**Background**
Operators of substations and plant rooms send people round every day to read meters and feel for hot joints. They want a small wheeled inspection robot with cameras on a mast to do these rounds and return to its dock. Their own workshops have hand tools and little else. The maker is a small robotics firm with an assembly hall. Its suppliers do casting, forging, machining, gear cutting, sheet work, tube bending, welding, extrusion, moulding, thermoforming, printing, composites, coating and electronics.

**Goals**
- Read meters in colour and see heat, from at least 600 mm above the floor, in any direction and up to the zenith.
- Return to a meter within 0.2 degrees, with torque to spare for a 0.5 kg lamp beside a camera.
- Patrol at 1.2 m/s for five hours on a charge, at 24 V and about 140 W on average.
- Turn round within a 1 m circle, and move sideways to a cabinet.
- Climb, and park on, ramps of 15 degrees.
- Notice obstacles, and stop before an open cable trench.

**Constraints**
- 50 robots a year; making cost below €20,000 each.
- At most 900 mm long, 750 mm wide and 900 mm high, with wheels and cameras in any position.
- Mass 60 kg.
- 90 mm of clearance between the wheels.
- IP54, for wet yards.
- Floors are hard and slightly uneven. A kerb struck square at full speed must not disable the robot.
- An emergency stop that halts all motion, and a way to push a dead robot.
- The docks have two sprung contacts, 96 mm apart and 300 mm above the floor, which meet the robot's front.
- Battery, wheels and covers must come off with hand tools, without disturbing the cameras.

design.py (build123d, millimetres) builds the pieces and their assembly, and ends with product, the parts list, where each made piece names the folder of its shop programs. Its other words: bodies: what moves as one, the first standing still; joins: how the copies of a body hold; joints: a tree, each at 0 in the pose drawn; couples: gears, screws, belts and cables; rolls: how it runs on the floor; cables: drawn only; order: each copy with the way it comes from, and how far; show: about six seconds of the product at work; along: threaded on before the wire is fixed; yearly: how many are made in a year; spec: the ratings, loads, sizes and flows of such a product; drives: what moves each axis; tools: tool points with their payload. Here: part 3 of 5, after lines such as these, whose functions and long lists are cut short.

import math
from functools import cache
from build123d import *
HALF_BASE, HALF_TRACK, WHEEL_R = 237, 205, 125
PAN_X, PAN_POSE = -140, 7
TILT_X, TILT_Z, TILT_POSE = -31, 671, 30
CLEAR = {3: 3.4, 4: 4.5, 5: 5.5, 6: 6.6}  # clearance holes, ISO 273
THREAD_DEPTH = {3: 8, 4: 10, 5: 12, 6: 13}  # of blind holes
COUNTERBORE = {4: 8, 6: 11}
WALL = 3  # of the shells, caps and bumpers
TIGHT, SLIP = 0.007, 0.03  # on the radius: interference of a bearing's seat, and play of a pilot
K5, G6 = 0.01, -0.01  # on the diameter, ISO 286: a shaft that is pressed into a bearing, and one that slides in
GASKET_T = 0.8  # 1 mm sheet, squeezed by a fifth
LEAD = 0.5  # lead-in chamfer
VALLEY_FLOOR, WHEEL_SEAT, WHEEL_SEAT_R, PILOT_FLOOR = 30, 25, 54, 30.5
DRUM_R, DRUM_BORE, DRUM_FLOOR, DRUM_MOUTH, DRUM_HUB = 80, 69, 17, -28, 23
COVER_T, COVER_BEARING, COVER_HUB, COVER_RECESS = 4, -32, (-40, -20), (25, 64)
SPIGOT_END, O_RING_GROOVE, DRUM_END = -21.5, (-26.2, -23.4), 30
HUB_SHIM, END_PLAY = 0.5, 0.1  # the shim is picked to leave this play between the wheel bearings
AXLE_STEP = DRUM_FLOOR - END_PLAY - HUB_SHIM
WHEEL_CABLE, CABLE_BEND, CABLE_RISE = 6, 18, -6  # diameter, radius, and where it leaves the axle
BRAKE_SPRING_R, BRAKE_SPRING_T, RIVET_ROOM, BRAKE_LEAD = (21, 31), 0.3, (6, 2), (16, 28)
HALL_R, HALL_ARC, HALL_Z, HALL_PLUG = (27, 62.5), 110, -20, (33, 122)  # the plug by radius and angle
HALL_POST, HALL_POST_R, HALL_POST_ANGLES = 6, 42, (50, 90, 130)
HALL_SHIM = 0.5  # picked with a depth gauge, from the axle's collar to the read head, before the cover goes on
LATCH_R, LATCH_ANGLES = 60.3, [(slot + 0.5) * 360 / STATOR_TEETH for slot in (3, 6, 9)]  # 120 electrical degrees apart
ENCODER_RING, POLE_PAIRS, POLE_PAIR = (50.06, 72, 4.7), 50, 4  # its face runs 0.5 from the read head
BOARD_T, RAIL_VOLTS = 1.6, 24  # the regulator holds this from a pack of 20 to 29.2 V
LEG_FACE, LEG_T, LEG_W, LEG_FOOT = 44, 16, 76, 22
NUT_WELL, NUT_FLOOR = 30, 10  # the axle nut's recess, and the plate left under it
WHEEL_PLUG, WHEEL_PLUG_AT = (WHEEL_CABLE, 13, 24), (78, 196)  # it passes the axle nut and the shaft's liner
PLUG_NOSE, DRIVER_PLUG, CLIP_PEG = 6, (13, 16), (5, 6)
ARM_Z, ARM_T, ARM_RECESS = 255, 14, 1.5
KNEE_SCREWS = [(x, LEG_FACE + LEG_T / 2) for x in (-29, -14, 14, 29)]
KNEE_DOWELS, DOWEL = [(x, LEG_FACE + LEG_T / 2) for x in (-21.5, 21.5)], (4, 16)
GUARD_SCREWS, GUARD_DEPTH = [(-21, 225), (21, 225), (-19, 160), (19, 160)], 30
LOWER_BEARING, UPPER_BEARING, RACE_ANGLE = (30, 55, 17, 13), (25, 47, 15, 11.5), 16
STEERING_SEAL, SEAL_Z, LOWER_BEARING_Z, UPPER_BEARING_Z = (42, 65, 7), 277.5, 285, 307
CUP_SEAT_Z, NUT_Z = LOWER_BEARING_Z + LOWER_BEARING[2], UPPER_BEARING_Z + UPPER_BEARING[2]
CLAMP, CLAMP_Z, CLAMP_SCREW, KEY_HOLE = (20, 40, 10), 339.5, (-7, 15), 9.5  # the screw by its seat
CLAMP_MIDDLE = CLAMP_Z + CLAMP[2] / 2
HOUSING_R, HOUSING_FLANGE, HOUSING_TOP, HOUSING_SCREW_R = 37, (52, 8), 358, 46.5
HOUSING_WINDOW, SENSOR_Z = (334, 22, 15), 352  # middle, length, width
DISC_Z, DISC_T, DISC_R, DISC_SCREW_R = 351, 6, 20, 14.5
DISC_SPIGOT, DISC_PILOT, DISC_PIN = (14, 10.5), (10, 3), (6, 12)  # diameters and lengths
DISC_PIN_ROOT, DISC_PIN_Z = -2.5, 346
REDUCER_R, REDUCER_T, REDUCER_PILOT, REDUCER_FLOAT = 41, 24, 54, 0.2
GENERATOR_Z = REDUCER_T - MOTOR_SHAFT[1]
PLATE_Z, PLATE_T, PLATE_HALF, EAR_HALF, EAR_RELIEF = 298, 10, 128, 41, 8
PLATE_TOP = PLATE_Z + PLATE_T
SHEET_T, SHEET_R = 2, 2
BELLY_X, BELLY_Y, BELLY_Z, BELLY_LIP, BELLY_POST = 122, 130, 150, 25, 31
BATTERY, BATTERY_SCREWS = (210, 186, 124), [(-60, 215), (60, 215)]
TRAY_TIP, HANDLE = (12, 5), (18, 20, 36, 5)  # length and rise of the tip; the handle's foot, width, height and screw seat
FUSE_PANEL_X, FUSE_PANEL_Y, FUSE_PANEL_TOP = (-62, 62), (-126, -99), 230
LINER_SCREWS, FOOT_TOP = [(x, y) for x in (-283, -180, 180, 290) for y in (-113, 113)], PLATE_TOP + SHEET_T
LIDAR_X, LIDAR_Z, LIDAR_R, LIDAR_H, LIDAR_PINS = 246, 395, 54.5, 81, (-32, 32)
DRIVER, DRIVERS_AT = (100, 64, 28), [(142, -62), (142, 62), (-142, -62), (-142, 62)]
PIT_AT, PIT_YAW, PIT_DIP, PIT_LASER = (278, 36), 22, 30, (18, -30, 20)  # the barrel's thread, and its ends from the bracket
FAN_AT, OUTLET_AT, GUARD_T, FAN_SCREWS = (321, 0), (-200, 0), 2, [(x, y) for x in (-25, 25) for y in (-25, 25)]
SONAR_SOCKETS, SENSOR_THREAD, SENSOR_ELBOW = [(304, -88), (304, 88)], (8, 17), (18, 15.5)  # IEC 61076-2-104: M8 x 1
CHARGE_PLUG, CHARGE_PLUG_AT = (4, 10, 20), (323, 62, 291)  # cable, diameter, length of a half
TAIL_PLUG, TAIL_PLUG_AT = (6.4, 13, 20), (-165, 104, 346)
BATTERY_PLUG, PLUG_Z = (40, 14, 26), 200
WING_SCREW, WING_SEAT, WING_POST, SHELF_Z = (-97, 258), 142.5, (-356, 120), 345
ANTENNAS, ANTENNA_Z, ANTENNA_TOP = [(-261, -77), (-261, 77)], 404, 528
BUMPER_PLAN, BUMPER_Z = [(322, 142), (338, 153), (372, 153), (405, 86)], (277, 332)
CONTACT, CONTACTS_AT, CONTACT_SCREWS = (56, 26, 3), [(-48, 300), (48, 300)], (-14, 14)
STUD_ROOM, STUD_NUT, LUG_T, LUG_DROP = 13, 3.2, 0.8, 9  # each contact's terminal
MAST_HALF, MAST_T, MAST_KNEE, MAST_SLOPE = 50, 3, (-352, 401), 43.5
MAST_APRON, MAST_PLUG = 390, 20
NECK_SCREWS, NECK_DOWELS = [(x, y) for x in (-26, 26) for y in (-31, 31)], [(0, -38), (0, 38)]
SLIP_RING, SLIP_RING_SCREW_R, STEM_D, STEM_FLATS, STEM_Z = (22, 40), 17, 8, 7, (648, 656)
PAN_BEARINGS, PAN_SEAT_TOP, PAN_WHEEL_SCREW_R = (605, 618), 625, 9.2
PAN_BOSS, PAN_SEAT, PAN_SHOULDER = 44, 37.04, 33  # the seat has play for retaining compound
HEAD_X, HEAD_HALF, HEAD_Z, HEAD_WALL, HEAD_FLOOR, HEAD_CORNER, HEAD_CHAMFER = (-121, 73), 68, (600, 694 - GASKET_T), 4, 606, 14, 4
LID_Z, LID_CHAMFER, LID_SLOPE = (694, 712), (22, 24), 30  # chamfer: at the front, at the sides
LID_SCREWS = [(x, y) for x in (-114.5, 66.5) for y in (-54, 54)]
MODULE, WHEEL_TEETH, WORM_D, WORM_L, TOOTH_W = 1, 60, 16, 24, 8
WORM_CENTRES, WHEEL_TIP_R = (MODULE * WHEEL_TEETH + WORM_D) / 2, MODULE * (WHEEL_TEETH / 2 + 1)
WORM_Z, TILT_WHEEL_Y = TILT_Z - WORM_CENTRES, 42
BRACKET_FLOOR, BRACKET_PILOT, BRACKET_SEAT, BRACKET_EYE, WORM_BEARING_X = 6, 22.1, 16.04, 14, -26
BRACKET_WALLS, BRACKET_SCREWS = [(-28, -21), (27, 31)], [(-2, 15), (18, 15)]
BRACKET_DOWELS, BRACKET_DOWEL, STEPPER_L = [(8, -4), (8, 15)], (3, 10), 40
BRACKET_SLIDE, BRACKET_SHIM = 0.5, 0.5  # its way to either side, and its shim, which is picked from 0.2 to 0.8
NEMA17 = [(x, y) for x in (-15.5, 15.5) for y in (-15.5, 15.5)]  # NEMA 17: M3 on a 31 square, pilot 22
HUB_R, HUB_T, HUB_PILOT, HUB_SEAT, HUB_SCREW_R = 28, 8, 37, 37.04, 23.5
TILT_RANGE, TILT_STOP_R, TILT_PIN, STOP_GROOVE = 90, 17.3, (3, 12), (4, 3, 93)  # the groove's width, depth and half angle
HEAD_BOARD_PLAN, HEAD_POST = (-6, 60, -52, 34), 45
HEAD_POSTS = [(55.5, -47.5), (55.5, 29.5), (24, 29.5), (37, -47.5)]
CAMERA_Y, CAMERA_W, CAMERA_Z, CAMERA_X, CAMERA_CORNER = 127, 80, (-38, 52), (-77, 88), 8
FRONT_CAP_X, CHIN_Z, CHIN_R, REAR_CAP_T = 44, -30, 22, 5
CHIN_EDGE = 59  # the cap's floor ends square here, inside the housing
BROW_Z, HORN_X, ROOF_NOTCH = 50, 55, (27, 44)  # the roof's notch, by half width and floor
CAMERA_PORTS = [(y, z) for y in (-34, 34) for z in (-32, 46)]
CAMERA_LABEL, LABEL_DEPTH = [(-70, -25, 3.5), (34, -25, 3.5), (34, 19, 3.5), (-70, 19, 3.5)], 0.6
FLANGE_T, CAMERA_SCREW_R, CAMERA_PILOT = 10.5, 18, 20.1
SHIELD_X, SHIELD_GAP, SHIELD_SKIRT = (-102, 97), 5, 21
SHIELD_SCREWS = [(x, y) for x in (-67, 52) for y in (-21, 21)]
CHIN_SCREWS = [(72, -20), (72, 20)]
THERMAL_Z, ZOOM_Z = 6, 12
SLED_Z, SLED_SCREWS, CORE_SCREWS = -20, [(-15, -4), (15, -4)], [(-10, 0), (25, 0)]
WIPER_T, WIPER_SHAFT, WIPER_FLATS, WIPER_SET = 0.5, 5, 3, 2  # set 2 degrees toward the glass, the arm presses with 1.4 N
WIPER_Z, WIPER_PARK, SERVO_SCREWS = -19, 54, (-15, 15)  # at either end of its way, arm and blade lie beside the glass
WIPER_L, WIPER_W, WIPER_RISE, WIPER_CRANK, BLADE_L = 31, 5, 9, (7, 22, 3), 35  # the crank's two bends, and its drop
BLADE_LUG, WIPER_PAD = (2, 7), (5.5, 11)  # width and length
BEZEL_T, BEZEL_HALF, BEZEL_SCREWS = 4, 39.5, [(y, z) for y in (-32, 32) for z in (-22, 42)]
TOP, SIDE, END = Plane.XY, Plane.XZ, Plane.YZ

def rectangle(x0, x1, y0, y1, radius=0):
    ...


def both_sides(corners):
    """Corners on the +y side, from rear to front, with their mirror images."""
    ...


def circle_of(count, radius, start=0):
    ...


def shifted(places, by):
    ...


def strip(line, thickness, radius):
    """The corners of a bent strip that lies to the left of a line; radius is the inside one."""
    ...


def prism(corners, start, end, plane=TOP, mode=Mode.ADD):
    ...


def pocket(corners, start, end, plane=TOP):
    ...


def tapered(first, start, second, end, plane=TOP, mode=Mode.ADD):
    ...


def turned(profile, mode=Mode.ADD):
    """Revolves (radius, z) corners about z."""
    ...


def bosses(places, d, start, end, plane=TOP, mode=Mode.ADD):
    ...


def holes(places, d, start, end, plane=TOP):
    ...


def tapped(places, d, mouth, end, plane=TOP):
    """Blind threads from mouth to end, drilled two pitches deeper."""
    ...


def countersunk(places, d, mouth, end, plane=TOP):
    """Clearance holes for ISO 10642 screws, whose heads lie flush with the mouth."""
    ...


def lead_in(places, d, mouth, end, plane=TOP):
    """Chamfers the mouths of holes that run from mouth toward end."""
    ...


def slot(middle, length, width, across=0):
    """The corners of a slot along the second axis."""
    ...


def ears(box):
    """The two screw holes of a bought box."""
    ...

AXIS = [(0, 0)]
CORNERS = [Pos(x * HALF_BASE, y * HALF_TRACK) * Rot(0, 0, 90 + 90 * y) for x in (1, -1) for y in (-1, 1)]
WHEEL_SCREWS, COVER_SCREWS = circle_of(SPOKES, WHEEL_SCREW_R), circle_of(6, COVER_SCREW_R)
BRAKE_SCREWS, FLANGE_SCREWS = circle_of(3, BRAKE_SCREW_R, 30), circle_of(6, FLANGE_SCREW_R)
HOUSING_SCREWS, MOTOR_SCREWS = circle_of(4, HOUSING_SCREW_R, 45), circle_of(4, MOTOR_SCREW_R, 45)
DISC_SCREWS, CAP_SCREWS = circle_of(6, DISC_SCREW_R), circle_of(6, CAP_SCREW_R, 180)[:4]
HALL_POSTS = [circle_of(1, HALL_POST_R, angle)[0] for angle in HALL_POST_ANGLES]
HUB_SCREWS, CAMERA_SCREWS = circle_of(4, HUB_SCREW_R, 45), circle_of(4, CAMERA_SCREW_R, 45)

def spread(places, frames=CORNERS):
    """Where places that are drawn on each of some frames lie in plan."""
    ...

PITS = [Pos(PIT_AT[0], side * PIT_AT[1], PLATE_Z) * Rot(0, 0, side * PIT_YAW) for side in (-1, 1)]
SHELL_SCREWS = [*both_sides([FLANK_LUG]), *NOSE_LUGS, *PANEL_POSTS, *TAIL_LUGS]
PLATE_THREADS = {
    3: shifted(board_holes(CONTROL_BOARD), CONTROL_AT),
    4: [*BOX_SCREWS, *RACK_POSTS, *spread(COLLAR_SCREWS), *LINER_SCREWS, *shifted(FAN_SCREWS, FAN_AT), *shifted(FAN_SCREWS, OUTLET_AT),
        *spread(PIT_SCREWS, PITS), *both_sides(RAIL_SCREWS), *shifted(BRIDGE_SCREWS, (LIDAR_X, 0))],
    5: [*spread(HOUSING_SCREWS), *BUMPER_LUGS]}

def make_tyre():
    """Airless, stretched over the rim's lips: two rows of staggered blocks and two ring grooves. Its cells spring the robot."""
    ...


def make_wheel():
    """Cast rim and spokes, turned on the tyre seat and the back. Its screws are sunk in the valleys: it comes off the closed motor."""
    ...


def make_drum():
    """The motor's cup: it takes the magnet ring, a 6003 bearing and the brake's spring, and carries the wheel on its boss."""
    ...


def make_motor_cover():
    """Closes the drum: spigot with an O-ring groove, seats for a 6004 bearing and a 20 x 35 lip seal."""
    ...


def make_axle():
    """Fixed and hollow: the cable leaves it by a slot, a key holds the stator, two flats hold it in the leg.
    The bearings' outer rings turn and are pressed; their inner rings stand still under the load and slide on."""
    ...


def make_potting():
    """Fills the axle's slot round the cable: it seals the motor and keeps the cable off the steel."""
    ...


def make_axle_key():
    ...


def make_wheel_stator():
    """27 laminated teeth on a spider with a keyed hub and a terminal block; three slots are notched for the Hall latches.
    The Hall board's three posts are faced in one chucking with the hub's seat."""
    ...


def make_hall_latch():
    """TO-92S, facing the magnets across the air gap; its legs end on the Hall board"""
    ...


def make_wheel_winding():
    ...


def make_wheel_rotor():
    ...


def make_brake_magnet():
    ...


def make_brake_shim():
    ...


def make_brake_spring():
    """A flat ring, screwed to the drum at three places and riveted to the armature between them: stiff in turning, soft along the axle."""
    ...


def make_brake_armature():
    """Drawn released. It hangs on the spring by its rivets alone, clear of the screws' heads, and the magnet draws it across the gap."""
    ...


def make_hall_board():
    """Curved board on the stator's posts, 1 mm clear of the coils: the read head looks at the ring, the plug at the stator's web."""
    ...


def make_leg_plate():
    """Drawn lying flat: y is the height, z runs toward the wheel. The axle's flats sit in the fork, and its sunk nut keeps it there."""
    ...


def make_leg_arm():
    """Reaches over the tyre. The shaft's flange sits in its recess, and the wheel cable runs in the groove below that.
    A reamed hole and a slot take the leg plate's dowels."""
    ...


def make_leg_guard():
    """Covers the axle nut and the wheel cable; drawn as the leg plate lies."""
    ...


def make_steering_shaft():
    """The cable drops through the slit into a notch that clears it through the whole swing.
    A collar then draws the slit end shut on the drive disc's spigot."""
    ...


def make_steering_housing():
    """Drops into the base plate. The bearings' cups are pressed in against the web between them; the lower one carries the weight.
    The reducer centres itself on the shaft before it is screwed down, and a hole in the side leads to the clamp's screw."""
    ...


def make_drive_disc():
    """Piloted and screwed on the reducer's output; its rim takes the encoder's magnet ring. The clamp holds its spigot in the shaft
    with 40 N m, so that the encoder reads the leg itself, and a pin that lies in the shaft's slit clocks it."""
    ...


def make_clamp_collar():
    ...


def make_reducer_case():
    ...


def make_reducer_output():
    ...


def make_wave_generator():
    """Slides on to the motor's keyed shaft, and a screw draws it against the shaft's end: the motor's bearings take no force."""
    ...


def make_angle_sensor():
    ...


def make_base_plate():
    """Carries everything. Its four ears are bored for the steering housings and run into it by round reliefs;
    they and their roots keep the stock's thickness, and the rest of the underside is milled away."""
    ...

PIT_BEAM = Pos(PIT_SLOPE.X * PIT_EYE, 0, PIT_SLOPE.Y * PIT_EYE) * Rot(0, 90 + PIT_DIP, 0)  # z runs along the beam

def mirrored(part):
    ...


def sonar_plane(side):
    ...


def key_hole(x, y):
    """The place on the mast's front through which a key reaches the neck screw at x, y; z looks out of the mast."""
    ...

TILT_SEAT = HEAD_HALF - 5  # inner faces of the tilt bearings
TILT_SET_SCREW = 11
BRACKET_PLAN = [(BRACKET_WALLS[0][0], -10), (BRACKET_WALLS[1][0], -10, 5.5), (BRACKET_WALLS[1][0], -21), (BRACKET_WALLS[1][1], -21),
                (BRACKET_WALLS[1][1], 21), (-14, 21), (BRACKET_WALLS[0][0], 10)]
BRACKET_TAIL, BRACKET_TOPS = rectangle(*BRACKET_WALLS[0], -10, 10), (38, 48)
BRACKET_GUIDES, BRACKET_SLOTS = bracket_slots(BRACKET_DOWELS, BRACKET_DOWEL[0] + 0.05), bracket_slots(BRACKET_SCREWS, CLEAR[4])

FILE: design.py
def make_worm_bracket():
    """Holds stepper and tail bearing in line; the bonded bearing takes the worm's thrust both ways.
    Two dowels in slots keep it square: sliding it on them sets the pan's mesh, and its shim sets the tilt's."""
    (tail, motor), centre = BRACKET_WALLS, (0, WORM_Z - HEAD_FLOOR)
    with BuildPart() as bracket:
        prism(BRACKET_PLAN, BRACKET_SHIM, BRACKET_FLOOR)
        prism(rectangle(*motor, -21, 21), BRACKET_SHIM, BRACKET_TOPS[1])
        prism(BRACKET_TAIL, BRACKET_SHIM, BRACKET_TOPS[0])
        holes([centre], BRACKET_PILOT, *motor, END)
        holes(shifted(NEMA17, centre), CLEAR[3], *motor, END)
        holes([centre], BRACKET_EYE, *tail, END)
        holes([centre], BRACKET_SEAT, WORM_BEARING_X, tail[1], END)
        lead_in([centre], BRACKET_PILOT, motor[1], motor[0], END)
        lead_in([centre], BRACKET_SEAT, tail[1], tail[0], END)
        for corners in BRACKET_GUIDES + BRACKET_SLOTS:
            pocket(corners, BRACKET_SHIM, BRACKET_FLOOR)
    return bracket.part


def make_bracket_shim():
    """Forked round the dowels: with the bracket's screws out, it is drawn from under the stepper and changed."""
    with BuildPart() as shim:
        prism(BRACKET_PLAN, 0, BRACKET_SHIM)
        for x, y in BRACKET_DOWELS:
            pocket(rectangle(BRACKET_WALLS[0][0] - 5, x + 2.5, y - 2.5, y + 2.5, 2), 0, BRACKET_SHIM)
        holes(BRACKET_SCREWS[1:], CLEAR[4], 0, BRACKET_SHIM)
    return shim.part


def make_stepper():
    with BuildPart() as stepper:
        prism(both_sides([(-21, 16), (-16, 21), (16, 21), (21, 16)]), 0, STEPPER_L)
        bosses(AXIS, 24, STEPPER_L, STEPPER_L + 7)  # the encoder
        bosses(AXIS, 22, -2, 0)
        holes(AXIS, 5.1, -2, 5)
        holes(AXIS, 24, 5, STEPPER_L - 5)
        holes(NEMA17, 3, 0, 6)
    return stepper.part


def make_stepper_rotor():
    with BuildPart() as rotor:
        turned([(0, -18), (2.49, -18), (2.49, 5.1), (11.8, 5.1), (11.8, STEPPER_L - 5.1), (0, STEPPER_L - 5.1)])
        pocket(rectangle(2, 3, -3, 3), -18, -5)
    return rotor.part


PAN_DRIVE = Pos(0, -WORM_CENTRES, HEAD_FLOOR) * Rot(0, 0, 180)
TILT_DRIVE = Pos(TILT_X, TILT_WHEEL_Y, HEAD_FLOOR) * Rot(0, 0, 180)
HEAD_FLOOR_THREADS = {4: spread(BRACKET_SCREWS, (PAN_DRIVE, TILT_DRIVE)), 3: HEAD_POSTS}
HEAD_FLOOR_DOWELS = spread(BRACKET_DOWELS, (PAN_DRIVE, TILT_DRIVE))
HEAD_PLAN = rectangle(*HEAD_X, -HEAD_HALF, HEAD_HALF, HEAD_CORNER)
HEAD_ROOM = both_sides([(HEAD_X[0] + HEAD_WALL, 36, 8.5), (HEAD_X[0] + 10.5, 48, 8.5), (HEAD_X[0] + 10.5, HEAD_HALF - HEAD_WALL, 8.5),
                        (HEAD_X[1] - 10.5, HEAD_HALF - HEAD_WALL, 8.5), (HEAD_X[1] - 10.5, 48, 8.5), (HEAD_X[1] - HEAD_WALL, 36, 8.5)])

def make_head_body():
    """A milled box: two 6805 bearings and a seal in the floor's boss, a tilt hub in each side."""
    with BuildPart() as body:
        prism(HEAD_PLAN, *HEAD_Z)
        chamfer(body.edges().group_by(Axis.Z)[0], HEAD_CHAMFER)
        pocket(HEAD_ROOM, HEAD_FLOOR, HEAD_Z[1])
        bosses(AXIS, PAN_BOSS, HEAD_FLOOR, PAN_SEAT_TOP + 2)
        holes(AXIS, PAN_SEAT, HEAD_Z[0], PAN_SEAT_TOP)
        lead_in(AXIS, PAN_SEAT, *HEAD_Z)
        holes(AXIS, PAN_SHOULDER, HEAD_Z[0], HEAD_Z[1])
        holes(HEAD_FLOOR_DOWELS, BRACKET_DOWEL[0], HEAD_Z[0], HEAD_FLOOR)
        holes([(TILT_X, TILT_Z)], HUB_SEAT, -HEAD_HALF, HEAD_HALF, SIDE)
        holes(shifted(HUB_SCREWS, (TILT_X, TILT_Z)), 3, -HEAD_HALF, HEAD_HALF, SIDE)
        for d, places in HEAD_FLOOR_THREADS.items():
            holes(places, d, HEAD_Z[0], HEAD_FLOOR)
        tapped(LID_SCREWS, 4, HEAD_Z[1], HEAD_Z[1] - THREAD_DEPTH[4])
    return body.part


def make_head_board():
    """Two stepper drivers, their controller and the head's supplies; the fork in its rear edge turns the slip ring."""
    half = STEM_FLATS / 2 + 0.1
    with BuildPart() as board:
        prism(rectangle(*HEAD_BOARD_PLAN), 0, BOARD_T)
        pocket(rectangle(HEAD_BOARD_PLAN[0] - 5, STEM_D / 2 + 0.5, -half, half, 1.5), 0, BOARD_T)
        holes(HEAD_POSTS, 3.2, 0, BOARD_T)
    return board.part


def make_lid_gasket():
    """1 mm EPDM, drawn as squeezed."""
    with BuildPart() as gasket:
        prism(HEAD_PLAN, 0, GASKET_T)
        pocket(HEAD_ROOM, 0, 1)
        holes(LID_SCREWS, CLEAR[4], 0, 1)
    return gasket.part


LID_SEAT, LID_HOLLOW = LID_Z[0] + 4, 11  # under the screws' heads, and depth inside
LID_ROOM = rectangle(HEAD_X[0] + 14, HEAD_X[1] - LID_CHAMFER[0], -50, 50, 8.5)


def make_head_lid():
    (bottom, top), (front, side) = LID_Z, LID_CHAMFER
    with BuildPart() as lid:
        prism(HEAD_PLAN, bottom, top)
        split(bisect_by=Plane((HEAD_X[1] - front, 0, top)).rotated((0, LID_SLOPE, 0)), keep=Keep.BOTTOM)
        for y in (-1, 1):
            split(bisect_by=Plane((0, y * (HEAD_HALF - side), top)).rotated((-y * LID_SLOPE, 0, 0)), keep=Keep.BOTTOM)
        pocket(LID_ROOM, bottom, bottom + LID_HOLLOW)
        holes(LID_SCREWS, CLEAR[4], bottom, top)
        holes(LID_SCREWS, COUNTERBORE[4], LID_SEAT, top)
    return lid.part


def stop_groove():
    """The way of a camera flange's pin, whose ends stop the tilt 5 degrees past its range."""
    width, _, half = STOP_GROOVE
    with BuildSketch() as groove:
        with BuildLine() as way:
            CenterArc((0, 0), TILT_STOP_R, 180 - half, 2 * half)
        SlotArc(way.wire(), width)
    return groove.sketch


def make_tilt_hub():
    """Takes a 6804 bearing and a 20 x 28 lip seal; z outward from the head's side."""
    inner = TILT_SEAT - HEAD_HALF
    with BuildPart() as hub:
        turned([(16.3, inner), (HUB_PILOT / 2 - 0.5, inner), (HUB_PILOT / 2, inner + 0.5), (HUB_PILOT / 2, 0), (HUB_R, 0),
                (HUB_R, HUB_T - LEAD), (HUB_R - LEAD, HUB_T),
                (14, HUB_T), (14, inner + 7), (16 - TIGHT, inner + 7), (16 - TIGHT, inner + 0.3)])
        countersunk(HUB_SCREWS, 3, HUB_T, 0)
        extrude(Pos(0, 0, HUB_T) * stop_groove(), amount=STOP_GROOVE[1], dir=(0, 0, -1), mode=Mode.SUBTRACT)
    return hub.part


CAMERA_SIDE = CAMERA_Y - CAMERA_W / 2  # the housings' inner faces
TILT_FLATS = [FLANGE_T / 2 - CAMERA_SIDE, TILT_WHEEL_Y + TILT_SET_SCREW, CAMERA_SIDE - FLANGE_T / 2]
TILT_END, TILT_BORE, FLAT_W, FLAT_R = CAMERA_SIDE + 4, 12, 6, 9
TILT_SLOT = (4, 44, 9)  # middle, length, width


def make_tilt_shaft():
    """Hollow, for the camera cables that enter by its slot; a flat for each set screw."""
    end, shoulder, seat = TILT_END, TILT_WHEEL_Y - TOOTH_W / 2, (20 + K5) / 2
    with BuildPart() as shaft:
        turned([(TILT_BORE / 2, -end), (seat - LEAD, -end), (seat, LEAD - end), (seat, -TILT_SEAT), (11.8, -TILT_SEAT), (11.8, shoulder),
                (seat, shoulder), (seat, end - LEAD), (seat - LEAD, end), (TILT_BORE / 2, end)])
        for z in TILT_FLATS:
            pocket(rectangle(FLAT_R, 12, -8, 8), z - FLAT_W / 2, z + FLAT_W / 2)
        pocket(slot(*TILT_SLOT), 0, 13, END)
    return shaft.part


# ---- Cameras
def make_camera_flange():
    with BuildPart() as flange:
        turned([(10.02, 0.5), (10.5, 0), (24.5, 0), (25, 0.5), (25, FLANGE_T), (10.02, FLANGE_T)])
        countersunk(CAMERA_SCREWS, 4, 0, FLANGE_T)
        holes([(0, FLANGE_T / 2)], 5, 0, 26, END)
        holes([(-TILT_STOP_R, 0)], TILT_PIN[0], 0, FLANGE_T)
    return flange.part


CAMERA_SECTION = rectangle(-CAMERA_W / 2, CAMERA_W / 2, *CAMERA_Z, CAMERA_CORNER)
CAMERA_BORE = [(25, -35), (36, -24), (36, 38), (25, 49), (-25, 49), (-36, 38), (-36, -24), (-25, -35)]


def cap_profile(play=0):
    """What the front cap takes of the housing, seen from the side."""
    x, low, high, front = FRONT_CAP_X + play, CHIN_Z + play, BROW_Z - play, CAMERA_X[1] + 15
    return [(x, high, CHIN_R - play), (x, low, CHIN_R - play), (front, low), (front, high)]


def cap_plan(play=0):
    """What it takes of the roof, seen from above: a horn stays on each side."""
    half, side = ROOF_NOTCH[0] - play, CAMERA_W / 2 + 6
    return both_sides([(FRONT_CAP_X + play, half, 4.5), (HORN_X + play, half), (HORN_X + play, side), (CAMERA_X[1] + 6, side)])


def camera_housing(side):
    """An extrusion, cut back for the front cap; side is 1 on the left."""
    inner, outer = side * CAMERA_W / 2, -side * CAMERA_W / 2
    with BuildPart() as housing:
        prism(CAMERA_SECTION, *CAMERA_X, END)
        pocket(CAMERA_BORE, *CAMERA_X, END)
        pocket(cap_profile(), -50, 50, SIDE)
        pocket(cap_plan(), ROOF_NOTCH[1], CAMERA_Z[1])
        pocket(CAMERA_LABEL, outer, outer + side * LABEL_DEPTH, SIDE)
        holes(AXIS, CAMERA_PILOT, 0, inner, SIDE)
        holes(CAMERA_SCREWS, 4, 0, inner, SIDE)
        holes(SHIELD_SCREWS[:2], 3, 0, CAMERA_Z[1])
        holes(CHIN_SCREWS, CLEAR[3], CAMERA_Z[0], 0)
        tapped(CAMERA_PORTS, 3, CAMERA_X[0], CAMERA_X[0] + THREAD_DEPTH[3], END)
    return housing.part


def make_zoom_housing():
    return camera_housing(1)


def make_thermal_housing():
    return camera_housing(-1)


@cache
def front_cap():
    """Slides into the housing by a tongue, on a bead of sealant; a lip closes the chin, to which it is screwed."""
    front, top, floor = CAMERA_X[1], CAMERA_Z[1], CAMERA_BORE[0][1]
    with BuildPart() as room:
        prism(rectangle(WALL - CAMERA_W / 2, CAMERA_W / 2 - WALL, CHIN_Z + WALL, top - WALL - 2, 5), FRONT_CAP_X - 1, front - WALL, END)
        prism(rectangle(WALL - CAMERA_W / 2, CAMERA_W / 2 - WALL, CHIN_Z, top - WALL - 2), FRONT_CAP_X - 1, CHIN_EDGE, END)
    with BuildPart() as seat:
        prism(cap_profile(0.2), -50, 50, SIDE)
        prism(cap_plan(0.2), ROOF_NOTCH[1] + 0.2, top + 1)
    with BuildPart() as cap:
        prism(CAMERA_SECTION, FRONT_CAP_X, front, END)
        add(seat.part, mode=Mode.INTERSECT)
        add(room.part, mode=Mode.SUBTRACT)
        prism(rectangle(FRONT_CAP_X - 8, FRONT_CAP_X + 4, -14, 14), top - 6, top - 3.3)
        prism([(-24.8, floor + 0.2), (24.8, floor + 0.2), (30.6, CHIN_Z + 1), (-30.6, CHIN_Z + 1)], front - WALL, front, END)
        bosses(CHIN_SCREWS, 8, floor, CHIN_Z + WALL)
        bosses(SHIELD_SCREWS[2:], 8, top - 8, top - 1)
        holes(CHIN_SCREWS, 4, CAMERA_Z[0], CHIN_Z + 1.5)
        holes(SHIELD_SCREWS[2:], 4, top - 6.5, top)
    return cap.part


def make_thermal_cap():
    front = CAMERA_X[1]
    with BuildPart() as cap:
        add(front_cap())
        bosses([(0, THERMAL_Z)], 42, front - 5, front, END)
        holes([(0, THERMAL_Z)], 34.6, front - 2, front, END)
        holes([(0, THERMAL_Z)], 28, front - 5, front, END)
    return cap.part


def make_zoom_cap():
    front, places = CAMERA_X[1], [(y, WIPER_Z) for y in SERVO_SCREWS]
    with BuildPart() as cap:
        add(front_cap())
        bosses(places, 6, front - 9, front - 1, END)
        holes(places, 1.7, front - 9, front - 3, END)
        bosses(BEZEL_SCREWS, 7, front - 9, front - 1, END)
        holes(BEZEL_SCREWS, 2.2, front - 7, front, END)
        holes([(0, ZOOM_Z)], 34, front - WALL, front, END)
        holes([(0, WIPER_Z)], 5.6, front - WALL, front, END)
    return cap.part


REAR_FACE = CAMERA_X[0] - GASKET_T


def make_rear_gasket():
    """Drawn as squeezed."""
    with BuildPart() as gasket:
        prism(CAMERA_SECTION, 0, GASKET_T)
        pocket(CAMERA_BORE, 0, GASKET_T)
        holes(CAMERA_PORTS, CLEAR[3], 0, GASKET_T)
    return gasket.part


def make_rear_cap():
    with BuildPart() as cap:
        prism(CAMERA_SECTION, 0, REAR_CAP_T)
        holes(CAMERA_PORTS, CLEAR[3], 0, REAR_CAP_T)
        holes(SLED_SCREWS, 3, 0, REAR_CAP_T)
    return cap.part


def make_camera_sled():
    rear, under = REAR_FACE, SLED_Z - SHEET_T
    with BuildPart() as sled:
        prism(strip([(rear, 4), (rear, under), (36, under)], SHEET_T, SHEET_R), -23, 23, SIDE)
        holes(SLED_SCREWS, CLEAR[3], rear, rear + SHEET_T, END)
        holes(CORE_SCREWS, CLEAR[3], under, SLED_Z)
    return sled.part


@cache
def make_zoom_shield():
    """A roof that rolls down over the housing's outer side."""
    top, outer, inner = CAMERA_Z[1] + SHIELD_GAP + SHEET_T, CAMERA_W / 2 + 5, -52
    with BuildPart() as shield:
        prism(strip([(outer, SHIELD_SKIRT), (outer, top), (inner, top)], SHEET_T, 16), *SHIELD_X, END)
        fillet(shield.edges().filter_by(Axis.Z).group_by(Axis.Y)[0], 6)
        fillet(shield.edges().filter_by(Axis.Y).group_by(Axis.Z)[0], 12)
        holes(SHIELD_SCREWS, CLEAR[3], top - SHEET_T - 1, top)
    return shield.part


def make_thermal_shield():
    return mirrored(make_zoom_shield())


def make_window_bezel():
    with BuildPart() as bezel:
        prism(rectangle(-BEZEL_HALF, BEZEL_HALF, CHIN_Z + 1, CAMERA_Z[1] - 2, 7), 0, BEZEL_T)
        holes(BEZEL_SCREWS, CLEAR[3], 0, BEZEL_T)
        holes([(0, ZOOM_Z)], 46, 0, BEZEL_T)
        holes([(0, WIPER_Z)], 10, 0, BEZEL_T)
    return bezel.part


def at_blade(size, grow=0, radius=0):
    """A rectangle round the middle of the blade."""
    x, y = (side / 2 + grow for side in size)
    return rectangle(-x, x, WIPER_L - y, WIPER_L + y, radius)


def make_wiper_arm():
    """A cranked leaf spring on the two flats of the servo's shaft; the slot at its tip keeps the blade in line and lets it rock."""
    x, y, (root, tip, drop) = WIPER_FLATS / 2 + 0.1, WIPER_SHAFT / 2 + 0.2, WIPER_CRANK
    with BuildPart() as arm:
        bosses(AXIS, 10, -drop, WIPER_T)
        prism(rectangle(-WIPER_W / 2, WIPER_W / 2, 0, WIPER_L), -drop, WIPER_T)
        prism(at_blade(WIPER_PAD, radius=1.5), -drop, WIPER_T)
        prism(strip([(-6, 0), (root, 0), (tip, -drop), (WIPER_L + 7, -drop)], WIPER_T, 4 * WIPER_T), -6, 6, END, Mode.INTERSECT)
        pocket(rectangle(-x, x, -y, y, 0.5), 0, WIPER_T)
        pocket(at_blade(BLADE_LUG, 0.05, 0.3), -drop, WIPER_T)
    return arm.part


# ---- Bought parts, to catalogue sizes
@cache
def make_screw(standard):
    """ISO 4762, 7380 and 10642 socket screws, ISO 4026 set screws and pan-head tapping screws."""
    kind, size = standard.split()
    d, length = (float(v) for v in size.lstrip("M").split("x"))
    r, tip = d / 2, [(0, -length), (0.39 * d, -length), (d / 2, 0.12 * d - length)]
    cap = {2: 1.9, 3: 2.75, 4: 3.5, 5: 4.25, 6: 5}.get(d)
    head = {"ISO4762": [(r, 0), (cap, 0), (cap, 0.9 * d), (cap and cap - 0.1 * d, d), (0, d)],
            "ISO7380": [(r, 0), (0.95 * d, 0), (0.95 * d, 0.08 * d), (0.8 * d, 0.3 * d), (0.4 * d, 0.55 * d), (0, 0.55 * d)],
            "ISO10642": [(r, -0.62 * d), (1.12 * d, 0), (0, 0)],
            "ISO4026": [(r, 0), (0, 0)],
            "TAPPING": [(r, 0), (0.92 * d, 0), (0.92 * d, 0.45 * d), (0.6 * d, 0.8 * d), (0, 0.8 * d)]}[kind]
    with BuildPart() as screw:
        turned(tip + head)
        pocket(circle_of(6, (0.46 if kind == "ISO4762" else 0.3) * d), head[-1][1] - 0.4 * d, head[-1][1])
    return screw.part


@cache
def make_ring(bore, outside, width, start=0):
    """Seals, bearing rings, spacers, inserts, magnet rings and the like."""
    with BuildPart() as ring:
        turned(rectangle(bore / 2, outside / 2, start, start + width))
    return ring.part


def make_lip_seal(bore, outside, width):
    """Its rubber case is a little larger than the seat."""
    return make_ring(bore, outside + 0.1, width)


def make_inner_ring(bore, outside, width):
    with BuildPart() as ring:
        turned([(bore / 2, 0, 0.3), (bore / 2 + 0.16 * (outside - bore), 0), (bore / 2 + 0.16 * (outside - bore), width),
                (bore / 2, width, 0.3)])
    return ring.part


def make_outer_ring(bore, outside, width):
    with BuildPart() as ring:
        inside, race = (bore + 0.32 * (outside - bore)) / 2 + 0.03, (outside - 0.32 * (outside - bore)) / 2
        turned([(inside, 0.3), (race, 0.3), (race, 0), (outside / 2, 0, 0.3), (outside / 2, width, 0.3), (race, width), (race, width - 0.3),
                (inside, width - 0.3)])
    return ring.part


def raceway(bore, outside, depth):
    """A tapered roller bearing's cup: its inside radius, so far from its thick end."""
    return (bore + 0.55 * (outside - bore)) / 2 + depth * math.tan(math.radians(RACE_ANGLE))


def make_cone(bore, outside, width, cup):
    """The inner ring with its rollers, standing on its thick end."""
    small, large = (raceway(bore, outside, depth) - 0.03 for depth in (0.5, cup))
    with BuildPart() as cone:
        turned([(bore / 2, 0, 0.5), ((bore + outside) / 4, 0), (large, width - cup), (small, width - 0.5), (bore / 2 + 3, width - 0.5),
                (bore / 2 + 3, width), (bore / 2, width, 0.5)])
    return cone.part


def make_cup(bore, outside, width, cup):
    with BuildPart() as ring:
        turned([(raceway(bore, outside, cup), width - cup), (outside / 2, width - cup, 0.3), (outside / 2, width, 0.5),
                (raceway(bore, outside, 0), width)])
    return ring.part


@cache
def make_disc(d, thickness):
    with BuildPart() as disc:
        bosses(AXIS, d, 0, thickness)
    return disc.part


@cache
def make_nut(d, flats, height):
    with BuildPart() as nut:
        prism(circle_of(6, flats / math.sqrt(3)), 0, height)
        holes(AXIS, d, 0, height)
    return nut.part


def make_lock_nut():
    with BuildPart() as nut:
        turned([(12.5, 0), (16, 0), (19, 1.8), (19, 7), (12.5, 7)])
        with PolarLocations(19, 4):
            Box(4, 5, 16, mode=Mode.SUBTRACT)
    return nut.part


def make_o_ring(bore):
    with BuildPart() as ring:
        Torus(bore / 2 + 1, 1)
    return ring.part


@cache
def make_clinch_nut(d):
    shank, body = {4: (5.4, 7.9), 5: (6.4, 8.7)}[d]
    with BuildPart() as nut:
        turned([(d / 2, -0.9), (shank / 2, -0.9), (shank / 2, 0), (body / 2, 0), (body / 2, 2), (d / 2, 2)])
    return nut.part


@cache
def make_post(d, length):
    """A hexagon spacer with a stud below and a thread above."""
    with BuildPart() as post:
        prism(circle_of(6, d + 0.1), 0, length)
        bosses(AXIS, d, 1 - 2 * d, 0)
        holes(AXIS, d, length - 2 * d, length)
    return post.part


@cache
def make_box(size, fins=0, sockets=0):
    """A bought box on two screw ears, with cooling fins on top and a row of sockets at each end."""
    length, width, height = size
    with BuildPart() as box:
        prism(rectangle(-length / 2, length / 2, -width / 2, width / 2, 2), 0, height)
        prism(rectangle(-7, 7, -width / 2 - 10, width / 2 + 10, 3), 0, 3)
        holes(ears(size), CLEAR[4], 0, 3)
        if fins:
            with Locations((0, 0, height)), GridLocations(0, (width - 8) / fins, 1, fins):
                Box(length, (width - 8) / fins / 2, 10, mode=Mode.SUBTRACT)
        if sockets:
            with Locations((0, 0, 14)), GridLocations(length, 14, 2, sockets):
                Box(8, 11, 11)
    return box.part


def make_battery():
    length, width, height = BATTERY
    with BuildPart() as battery:
        prism(rectangle(0, length, -width / 2, width / 2, 6), 0, height)
        chamfer(battery.edges().group_by(Axis.Z)[0], 2.5)
        holes([(y, z - BELLY_Z - 2 * SHEET_T) for y, z in BATTERY_SCREWS], 5, 0, 12, END)
        holes([(BELLY_X, PLUG_Z - BELLY_Z - 2 * SHEET_T)], 20, -width / 2, 12 - width / 2, SIDE)
    return battery.part


def make_battery_handle():
    """A bridge handle on the pack's two screws; z runs from the door."""
    (foot, width, height, seat), reach = HANDLE, BATTERY_SCREWS[1][0]
    with BuildPart() as handle:
        prism(rectangle(-reach - foot / 2, reach + foot / 2, -height, height, 12), -width / 2, width / 2, SIDE)
        pocket(rectangle(foot / 2 - reach, reach - foot / 2, -height, height - 8, 6), -width, width, SIDE)
        split(bisect_by=TOP)
        holes([(-reach, 0), (reach, 0)], CLEAR[5], 0, seat)
        holes([(-reach, 0), (reach, 0)], 10, seat, height)
    return handle.part


def make_cable_lug():
    """A ring terminal whose barrel is turned away from the contact."""
    with BuildPart() as lug:
        prism(rectangle(-4, 4, -LUG_DROP - 3, 4, 3.5), -LUG_T, 0)
        bosses([(0, -LUG_DROP)], 5.6, -9, -LUG_T)
        holes([(0, -LUG_DROP)], 4, -9, -3)
        holes(AXIS, 4.3, -LUG_T, 0)
    return lug.part


def make_pit_laser():
    d, rear, front = PIT_LASER
    with BuildPart() as laser:
        bosses(AXIS, d, rear, front)
        holes(AXIS, d - 4, front - 1, front)
    return laser.part


@cache
def make_dowel(d, length):
    with BuildPart() as dowel:
        bosses(AXIS, d, 0, length)
        chamfer(dowel.edges().filter_by(GeomType.CIRCLE), d / 10)
    return dowel.part


def make_battery_plug():
    """Right-angled; it is pulled through the left hatch before the pack slides out. z runs from the pack's side."""
    length, depth, height = BATTERY_PLUG
    with BuildPart() as plug:
        prism(rectangle(-length / 2, length / 2, -height / 2, height / 2, 3), 0, depth)
        bosses(AXIS, 20.04, -11, 0)
    return plug.part


def make_line_plug(bore, d, length):
    """Half of a sealed in-line connector, whose nose points down."""
    nose = d / 2 - 1.3
    with BuildPart() as half:
        turned([(bore / 2, -PLUG_NOSE), (nose - LEAD, -PLUG_NOSE), (nose, LEAD - PLUG_NOSE), (nose, 0), (d / 2, 0), (d / 2, length),
                (bore / 2, length)])
    return half.part


def make_line_socket(bore, d, length):
    mouth = d / 2 - 1.25
    with BuildPart() as half:
        turned([(bore / 2, -length), (d / 2, -length), (d / 2, 0), (mouth, 0), (mouth, -PLUG_NOSE - 0.5), (bore / 2, -PLUG_NOSE - 0.5)])
    return half.part


def make_plug_clip(d, stand, peg=True):
    """Its jaws spring over an in-line socket."""
    with BuildPart() as clip:
        bosses(AXIS, d + 2.4, -4, 4)
        prism(rectangle(-1, 1, -stand, 0), -4, 4)
        prism(rectangle(-3, 3, -stand, 0), -0.6, 0.6)
        prism(rectangle(-8, 8, -8, 8, 2), stand - 1.5, stand, SIDE)
        holes(AXIS, d - 0.08, -8, 8)
        pocket([(0, 0), (d, 0.8 * d), (-d, 0.8 * d)], -4, 4)
        if peg:
            bosses(AXIS, CLIP_PEG[0] + 0.06, stand, stand + CLIP_PEG[1], SIDE)
    return clip.part


def make_driver_plug():
    """Pushed over one of a driver's sockets."""
    side, length = DRIVER_PLUG
    with BuildPart() as plug:
        prism(rectangle(-side / 2, side / 2, -side / 2, side / 2, 1), -3.5, length)
        pocket(rectangle(-5.48, 5.48, -5.48, 5.48), -3.5, 0)
        holes(AXIS, WHEEL_CABLE, length - 8, length)
    return plug.part


def make_sonar_socket():
    """Screwed into the base plate from above, on its seal; its thread stands out below for the plug."""
    with BuildPart() as socket:
        prism(circle_of(6, 6.4), 0, 5)
        bosses(AXIS, SENSOR_THREAD[0], -SENSOR_THREAD[1], 0)
    return socket.part


def make_sonar_plug():
    """Angled; z from the base plate's underside."""
    reach, drop = SENSOR_ELBOW
    with BuildPart() as plug:
        bosses(AXIS, 11, -drop - 4.5, -1)
        bosses([(0, -drop)], 7, 0, reach, END)
        holes(AXIS, SENSOR_THREAD[0], PLATE_T - SENSOR_THREAD[1] - 1, 0)
        holes([(0, -drop)], 2.5, reach - 6, reach, END)
    return plug.part


def make_fan():
    with BuildPart() as fan:
        prism(rectangle(-30, 30, -30, 30, 4), 0, 15)
        holes(AXIS, 56, 0, 15)
        bosses(AXIS, 26, 1, 14)
        with Locations((0, 0, 7.5)), PolarLocations(20, 7):
            Box(17, 13, 1, rotation=(40, 0, 0))
        holes(FAN_SCREWS, CLEAR[4], 0, 15)
    return fan.part


def make_fan_guard():
    with BuildPart() as guard:
        prism(rectangle(-30, 30, -30, 30, 4), 0, GUARD_T)
        with GridLocations(6, 0, 7, 1):
            Box(4, 38, 3 * GUARD_T, mode=Mode.SUBTRACT)
        holes(FAN_SCREWS, CLEAR[4], 0, GUARD_T)
    return guard.part


@cache
def make_bush(hole, bore, length):
    """A grommet, drawn as it is before the hole squeezes it by an eighth; its flange lies on z = 0.
    It is slit, and closed round a lead whose plug has passed the hole."""
    inner, outer = bore / 2, hole / 2 + (hole - bore) / 15
    with BuildPart() as bush:
        turned([(inner, -length), (outer, -length), (outer, 0), (outer + 1.5, 0), (outer + 1.5, 1), (inner, 1)])
    return bush.part


def make_mast_plug():
    """A blind grommet, drawn like the open ones."""
    with BuildPart() as plug:
        add(make_bush(MAST_PLUG, MAST_PLUG - 5, MAST_T))
        bosses(AXIS, MAST_PLUG, 0, 1)
    return plug.part


def make_lidar_base():
    with BuildPart() as base:
        bosses(AXIS, 2 * LIDAR_R, 0, 17)
        holes(AXIS, 6, 0, 10)
        holes([(x, 0) for x in LIDAR_PINS], 4.2, 0, 5)
    return base.part


def make_lidar_cap():
    with BuildPart() as cap:
        turned([(0, LIDAR_H - 15), (LIDAR_R, LIDAR_H - 15), (LIDAR_R, LIDAR_H - 4), (LIDAR_R - 4, LIDAR_H), (0, LIDAR_H)])
        with Locations((0, 0, LIDAR_H)), PolarLocations(LIDAR_R, 64):
            Box(6, 2.4, 18, mode=Mode.SUBTRACT)
    return cap.part


def make_stop_button():
    with BuildPart() as button:
        turned([(0, -44), (9.5, -44), (9.5, -14), (11, -14), (11, 0), (15, 0), (15, 7), (11, 8), (11, 13), (16, 14), (16, 22, 2), (13, 24),
                (12, 23), (0, 23.5)])
    return button.part


def make_power_button():
    with BuildPart() as button:
        turned([(0, -26), (7, -26), (7, -12), (8, -12), (8, 0), (10, 0), (10, 12, 1.5), (0, 12)])
    return button.part


def make_key_switch():
    with BuildPart() as switch:
        turned([(0, -26), (7, -26), (7, -12), (8, -12), (8, 0), (10, 0), (9, 2), (0, 2)])
        pocket(rectangle(-3.5, 3.5, -0.8, 0.8), -8, 2)
    return switch.part


def make_release_socket():
    with BuildPart() as socket:
        turned([(0, -26), (7, -26), (7, -12), (8, -12), (8, 0), (10, 0), (10, 4, 1), (0, 4)])
    return socket.part


def make_antenna():
    with BuildPart() as antenna:
        turned([(0, -25), (6, -25), (6, 0), (10.5, 0), (10, ANTENNA_TOP - ANTENNA_Z, 2), (0, ANTENNA_TOP - ANTENNA_Z)])
    return antenna.part


def make_sonar():
    with BuildPart() as sonar:
        turned([(0, -13), (8, -13), (8, 0), (9.5, 0), (9, 1), (0, 1)])
    return sonar.part


def make_zoom_camera():
    with BuildPart() as camera:
        prism(rectangle(-25, 25, SLED_Z, 40, 2), -45, 42, END)
        bosses([(0, ZOOM_Z)], 40, 42, 80, END)
        holes([(0, ZOOM_Z)], 32, 78, 80, END)
        holes(CORE_SCREWS, 3, SLED_Z, SLED_Z + 6)
    return camera.part


def make_thermal_core():
    """Lens barrel, detector housing and a stack of three boards."""
    with BuildPart() as core:
        prism(rectangle(-22, 22, SLED_Z, 28, 3), -18, 36, END)
        bosses([(0, THERMAL_Z)], 38, 36, 62, END)
        bosses([(0, THERMAL_Z)], 32, 62, 79, END)
        bosses([(y, THERMAL_Z + z) for y, z in circle_of(4, 21, 45)], 4, -36, -18, END)
        for x in (-36, -30, -24):
            prism(rectangle(-19, 19, THERMAL_Z - 19, THERMAL_Z + 19), x, x + BOARD_T, END)
        holes(CORE_SCREWS, 3, SLED_Z, SLED_Z + 6)
    return core.part


def make_servo_case():
    """Micro servo; z along its shaft from the back of the front cap's wall."""
    with BuildPart() as case:
        prism(rectangle(-11.5, 11.5, -6, 6), -24, -0.3)
        prism(rectangle(-18, 18, -6, 6), -8, -6)
        holes([(y, 0) for y in SERVO_SCREWS], 2.4, -8, -6)
        holes(AXIS, 5.1, -8, 0)
    return case.part


def make_servo_shaft():
    """z from the wiper arm's back."""
    with BuildPart() as shaft:
        bosses(AXIS, WIPER_SHAFT, -WIPER_RISE - BEZEL_T - WALL - 7.9, WIPER_T - 0.1)
        for side in (-1, 1):
            pocket(rectangle(side * WIPER_FLATS / 2, side * 4, -4, 4), 0, WIPER_T)
        holes(AXIS, 2, -7, WIPER_T)
    return shaft.part


def make_wiper_blade():
    """A thin lip on a steel-cored back, drawn before it folds on the glass; its flat lug buttons through the arm's slot."""
    eye, lip, back = -WIPER_CRANK[2], -WIPER_RISE - 0.2, -WIPER_RISE + 2.5
    half = [(0.25, lip), (0.3, back), (1.5, back), (1.5, back + 2)]
    with BuildPart() as blade:
        prism(half + [(-x, z) for x, z in half[::-1]], -WIPER_L - BLADE_L / 2, BLADE_L / 2 - WIPER_L, SIDE)
        prism(at_blade(BLADE_LUG, 0.8, 0.5), back + 1, eye)
        prism(at_blade(BLADE_LUG, 0, 0.3), eye, eye + WIPER_T)
        tapered(at_blade(BLADE_LUG, 0.5, 0.5), eye + WIPER_T, at_blade(BLADE_LUG, -0.2, 0.3), eye + WIPER_T + 2)
    return blade.part


# ---- Where things stand
def on(frame, places, z, flip=False):
    """Places at height z of a frame, upright or upside down."""
    return [frame * Pos(x, y, z) * Rot(180 * flip, 0, 0) for x, y in places]


def each(frames, places, z, flip=False):
    return [place for frame in frames for place in on(frame, places, z, flip)]


def on_both(plane, places, distance, sides=(1, -1), inward=False):
    """Places on two opposite walls, looking out or in."""
    return [place for side in sides for place in on(plane.location, places, side * distance, (side < 0) != inward)]


def lifted(frames, z):
    return each(frames, AXIS, z)


def clipped(sockets, size, *turns):
    """Where the clips stand: round the middle of each socket."""
    return [socket * Pos(0, 0, -size[2] / 2) * Rot(0, 0, turns[k % len(turns)]) for k, socket in enumerate(sockets)]


FLOOR = Location()
HUBS = [corner * Pos(0, 0, WHEEL_R) * Rot(90, 0, 0) for corner in CORNERS]
LEGS = [corner * Pos(0, LEG_FACE) * Rot(90, 0, 0) for corner in CORNERS]
MOTORS = lifted(CORNERS, HOUSING_TOP + REDUCER_T)
FLANKS = [SIDE.location, SIDE.location * Pos(0, 0, -2 * BELLY_Y - SHEET_T)]
HEAD = Pos(PAN_X, 0) * Rot(0, 0, PAN_POSE)
NECK = Pos(PAN_X, 0)
TILT = HEAD * Pos(TILT_X, 0, TILT_Z) * Rot(0, -TILT_POSE, 0)
TILT_SHAFT = TILT * Rot(-90, 0, 0)
TILT_SIDES = [HEAD * Pos(TILT_X, y * HEAD_HALF, TILT_Z) * Rot(-90 * y, 0, 0) for y in (-1, 1)]
CAMERAS = THERMAL, ZOOM = [TILT * Pos(0, y * CAMERA_Y) for y in (-1, 1)]
CAMERA_ENDS = [camera * END.location for camera in CAMERAS]
CAMERA_FLANGES = [TILT * Pos(0, y * (CAMERA_SIDE - FLANGE_T)) * Rot(-90 * y, 0, 0) for y in (-1, 1)]
DRIVES = [HEAD * PAN_DRIVE, HEAD * TILT_DRIVE]
WORMS = [drive * Pos(0, 0, WORM_Z - HEAD_FLOOR) * Rot(0, 90, 0) for drive in DRIVES]
WORM_PHASES = (-90 - WHEEL_TEETH * PAN_POSE, 180)
WORM_SHAFTS = [worm * Rot(0, 0, phase) for worm, phase in zip(WORMS, WORM_PHASES)]
PAN_WHEEL = NECK * Pos(0, 0, WORM_Z)
WIPER = CAMERA_ENDS[1] * Pos(0, WIPER_Z, CAMERA_X[1])
WIPER_ARM = WIPER * Pos(0, 0, BEZEL_T + WIPER_RISE) * Rot(0, 0, -WIPER_PARK)
LIDAR = Pos(LIDAR_X, 0)
SONARS = [sonar_plane(side).location for side in (-1, 1)]
CONTACTS = on(END.location, CONTACTS_AT, BUMPER_PLAN[3][0])
SHELL_INSERTS = [*on(FLOOR, SHELL_SCREWS[:2], FOOT_TOP, True), *on(FLOOR, SHELL_SCREWS[2:], PLATE_TOP, True),
                 *on(FLOOR, both_sides([WING_POST]), SHELF_Z, True)]
CAMERA_INSERTS = [p for c in CAMERAS for p in on(c, CHIN_SCREWS, CAMERA_BORE[0][1], True) + on(c, SHIELD_SCREWS[2:], CAMERA_Z[1])]
BOARD_POSTS, HEAD_BOARD_POSTS = on(FLOOR, PLATE_THREADS[3], PLATE_TOP), on(HEAD, HEAD_POSTS, HEAD_FLOOR)
BEAMS = [pit * PIT_BEAM for pit in PITS]
FUSE_FACE = SIDE.offset(SHEET_T - FUSE_PANEL_Y[1]).location
DOOR = END.offset(-BELLY_X - SHEET_T).location
KEY_HOLES = [key_hole(*place).location for place in NECK_SCREWS]
WHEEL_PLUGS = each(CORNERS, [(0, WHEEL_PLUG_AT[0])], WHEEL_PLUG_AT[1], True)
DRIVER_PLUGS = [Pos(x + math.copysign(DRIVER[0] / 2 + 4, x), y + math.copysign(7, y), PLATE_TOP + 14) * Rot(0, math.copysign(90, x), 0)
                for x, y in DRIVERS_AT]
CHARGE_PLUGS, TAIL_PLUGS = ([Pos(x, side * y, z) * Rot(0, math.copysign(90, x), 0) for side in (-1, 1)]
                            for x, y, z in (CHARGE_PLUG_AT, TAIL_PLUG_AT))
TAIL_CLIPS = clipped(TAIL_PLUGS, TAIL_PLUG, 0, 180)
BEARINGS = {"Drum bearing": (17, 35, 10), "Cover bearing": (20, 42, 12), "Pan bearing": (25, 37, 7), "Tilt bearing": (20, 32, 7),
            "Worm bearing": (5, 16, 5)}

# Screws and nuts in metal go in with threadlocker, and with thread sealant where they pass a sealed wall. Tilt hubs, camera flanges,
# front caps and the liners' feet lie on flange sealant. Neither is drawn
SCREWS = {
    "Wheel screw": "ISO10642 M5x12", "Cover screw": "ISO7380 M4x12", "Brake screw": "ISO4762 M3x10", "Armature screw": "ISO7380 M3x6",
    "Knee screw": "ISO4762 M6x25", "Flange screw": "ISO10642 M6x20", "Guard screw": "ISO4762 M4x12", "Housing screw": "ISO4762 M5x16",
    "Motor screw": "ISO4762 M5x40", "Disc screw": "ISO10642 M4x14", "Collar screw": "ISO4762 M4x10", "Cap screw": "ISO7380 M3x6",
    "Belly screw": "ISO4762 M5x20", "Door screw": "ISO7380 M4x10", "Hatch screw": "ISO7380 M4x8", "Battery screw": "ISO4762 M5x16",
    "Liner screw": "ISO4762 M4x10", "Box screw": "ISO4762 M4x10", "Laser screw": "ISO4762 M4x10", "Rack screw": "ISO4762 M4x8",
    "Unit screw": "ISO4762 M4x10", "Board screw": "ISO4762 M3x6", "Fan screw": "ISO4762 M4x25", "Outlet screw": "ISO4762 M4x10",
    "Bridge screw": "ISO4762 M4x10", "Rail screw": "ISO4762 M4x10", "Panel screw": "ISO4762 M5x8", "Fuse screw": "ISO4762 M4x8",
    "Lidar screw": "ISO4762 M6x16", "Shell screw": "ISO10642 M4x16", "Tail screw": "ISO4762 M4x10", "Wing screw": "ISO7380 M4x8",
    "Bumper screw": "ISO4762 M5x16", "Terminal screw": "ISO10642 M4x12", "Slip ring screw": "ISO4762 M3x6",
    "Contact screw": "ISO10642 M3x10", "Mast screw": "ISO10642 M6x20", "Neck screw": "ISO4762 M6x20", "Spindle screw": "ISO4762 M4x12",
    "Pan wheel screw": "ISO4762 M3x16", "Bracket screw": "ISO4762 M4x12", "Stepper screw": "ISO4762 M3x8", "Worm set screw": "ISO4026 M3x4",
    "Wheel set screw": "ISO4026 M5x8", "Hub screw": "ISO10642 M3x12", "Lid screw": "ISO4762 M4x12", "Camera screw": "ISO10642 M4x16",
    "Flange set screw": "ISO4026 M5x12", "Rear cap screw": "ISO7380 M3x12", "Sled screw": "ISO4762 M3x6", "Core screw": "ISO4762 M3x6",
    "Chin screw": "ISO7380 M3x8", "Shield screw": "ISO7380 M3x12", "Servo screw": "TAPPING 2.2x6.5", "Wiper screw": "ISO4762 M2x6",
    "Hall screw": "ISO7380 M3x8", "Clamp screw": "ISO4762 M5x16", "Bezel screw": "TAPPING 2.9x9.5", "Generator screw": "ISO10642 M5x12",
    "Catch screw": "ISO7380 M5x10"}
BLACK_HEADED = ("Cap screw", "Hatch screw", "Door screw", "Wing screw", "Lid screw", "Rear cap screw", "Wheel screw", "Panel screw")


def screws(name, places):
    return [place * make_screw(SCREWS[name]) for place in places]


def copies(part, places):
    return [place * part for place in places]


if __name__ == "__main__":
    assembly = Compound(children=[
        make_base_plate(),  # Base plate-1
        # wheels
        *copies(make_tyre(), HUBS),  # Tyre
        *copies(make_wheel(), HUBS),  # Wheel
        *copies(make_drum(), HUBS),  # Drum
        *screws("Wheel screw", each(HUBS, WHEEL_SCREWS, VALLEY_FLOOR)),  # Wheel screw
        *copies(make_wheel_rotor(), HUBS),  # Wheel rotor
        *copies(make_motor_cover(), HUBS),  # Motor cover
        *screws("Cover screw", each(HUBS, COVER_SCREWS, DRUM_MOUTH - COVER_T, True)),  # Cover screw
        *copies(make_o_ring(2 * DRUM_BORE - 3), lifted(HUBS, sum(O_RING_GROOVE) / 2)),  # Cover O-ring
        *copies(make_lip_seal(20, 35, 7), lifted(HUBS, COVER_BEARING - 7.5)),  # Axle seal
        *copies(make_ring(*ENCODER_RING), lifted(HUBS, DRUM_MOUTH)),  # Wheel encoder ring
        *copies(make_outer_ring(*BEARINGS["Cover bearing"]), lifted(HUBS, COVER_BEARING)),  # Cover bearing outer
        *copies(make_inner_ring(*BEARINGS["Cover bearing"]), lifted(HUBS, COVER_BEARING)),  # Cover bearing inner
        *copies(make_outer_ring(*BEARINGS["Drum bearing"]), lifted(HUBS, DRUM_FLOOR)),  # Drum bearing outer
        *copies(make_inner_ring(*BEARINGS["Drum bearing"]), lifted(HUBS, DRUM_FLOOR)),  # Drum bearing inner
        *copies(make_brake_armature(), HUBS),  # Brake armature
        *copies(make_brake_spring(), HUBS),  # Brake spring
        *screws("Armature screw", each(HUBS, BRAKE_SCREWS, DRUM_FLOOR - BRAKE_SPRING_T, True)),  # Armature screw
        *copies(make_axle(), HUBS),  # Axle
        *copies(make_axle_key(), HUBS),  # Axle key
        *copies(make_ring(17, 24, HUB_SHIM), lifted(HUBS, AXLE_STEP)),  # Axle shim
        *copies(make_wheel_stator(), HUBS),  # Wheel stator
        *copies(make_wheel_winding(), HUBS),  # Wheel winding
        *copies(make_brake_shim(), HUBS),  # Brake shim
        *copies(make_brake_magnet(), HUBS),  # Brake magnet
        *screws("Brake screw", each(HUBS, BRAKE_SCREWS, -2, True)),  # Brake screw
        *copies(make_hall_board(), [hub * Pos(0, 0, HALL_Z) * Rot(0, 180, 0) for hub in HUBS]),  # Hall board
        *copies(make_ring(3.1, HALL_POST, HALL_SHIM), each(HUBS, HALL_POSTS, HALL_Z)),  # Hall shim
        *screws("Hall screw", each(HUBS, HALL_POSTS, HALL_Z - BOARD_T, True)),  # Hall screw
        *copies(make_hall_latch(), [hub * Rot(0, 0, angle) for hub in HUBS for angle in LATCH_ANGLES]),  # Hall latch
        *copies(make_potting(), HUBS),  # Potting
        *copies(make_ring(17, 30, 3), lifted(HUBS, -LEG_FACE)),  # Axle washer
        *copies(make_nut(16, 24, 14.8), each(HUBS, AXIS, -LEG_FACE - NUT_FLOOR, True)),  # Axle nut
        *copies(make_line_plug(*WHEEL_PLUG), WHEEL_PLUGS),  # Wheel plug
        *copies(make_line_socket(*WHEEL_PLUG), WHEEL_PLUGS),  # Wheel socket
        *copies(make_plug_clip(WHEEL_PLUG[1], WHEEL_PLUG_AT[0] - LEG_FACE - LEG_T), clipped(WHEEL_PLUGS, WHEEL_PLUG, 180)),  # Wheel clip
        # legs
        *copies(make_leg_plate(), LEGS),  # Leg plate
        *copies(make_leg_arm(), CORNERS),  # Leg arm
        *screws("Knee screw", each(CORNERS, KNEE_SCREWS, ARM_Z + ARM_T)),  # Knee screw
        *copies(make_dowel(*DOWEL), each(CORNERS, KNEE_DOWELS, ARM_Z - DOWEL[1] / 2)),  # Knee dowel
        *screws("Flange screw", each(CORNERS, FLANGE_SCREWS, ARM_Z, True)),  # Flange screw
        *copies(make_leg_guard(), LEGS),  # Leg guard
        *screws("Guard screw", each(LEGS, GUARD_SCREWS, -LEG_T - WALL, True)),  # Guard screw
        # steering
        *copies(make_steering_shaft(), CORNERS),  # Steering shaft
        *copies(make_steering_housing(), CORNERS),  # Steering housing
        *screws("Housing screw", each(CORNERS, HOUSING_SCREWS, PLATE_TOP + HOUSING_FLANGE[1])),  # Housing screw
        *copies(make_lip_seal(*STEERING_SEAL), lifted(CORNERS, SEAL_Z)),  # Steering seal
        *copies(make_cup(*LOWER_BEARING), lifted(CORNERS, LOWER_BEARING_Z)),  # Lower bearing outer
        *copies(make_cone(*LOWER_BEARING), lifted(CORNERS, LOWER_BEARING_Z)),  # Lower bearing inner
        *copies(make_cup(*UPPER_BEARING), each(CORNERS, AXIS, NUT_Z, True)),  # Upper bearing outer
        *copies(make_cone(*UPPER_BEARING), each(CORNERS, AXIS, NUT_Z, True)),  # Upper bearing inner
        *copies(make_lock_nut(), lifted(CORNERS, NUT_Z)),  # Lock nut
        *copies(make_clamp_collar(), lifted(CORNERS, CLAMP_Z)),  # Clamp collar
        *screws("Clamp screw", [corner * Pos(*CLAMP_SCREW, CLAMP_MIDDLE) * Rot(0, -90, 0) for corner in CORNERS]),  # Clamp screw
        *copies(make_drive_disc(), lifted(CORNERS, DISC_Z)),  # Drive disc
        *copies(make_dowel(*DISC_PIN), [corner * Pos(0, DISC_PIN_ROOT, DISC_PIN_Z) * Rot(-90, 0, 0) for corner in CORNERS]),  # Disc pin
        *screws("Disc screw", each(CORNERS, DISC_SCREWS, DISC_Z, True)),  # Disc screw
        *copies(make_ring(2 * DISC_R + 0.06, 46, 4), lifted(CORNERS, DISC_Z)),  # Steering encoder ring
        *copies(make_angle_sensor(), [corner * Pos(0, 0, SENSOR_Z) * Rot(0, 90, 0) for corner in CORNERS]),  # Angle sensor
        *copies(make_reducer_case(), lifted(CORNERS, HOUSING_TOP)),  # Reducer case
        *copies(make_reducer_output(), lifted(CORNERS, HOUSING_TOP)),  # Flexspline
        *copies(make_wave_generator(), lifted(CORNERS, HOUSING_TOP + GENERATOR_Z)),  # Wave generator
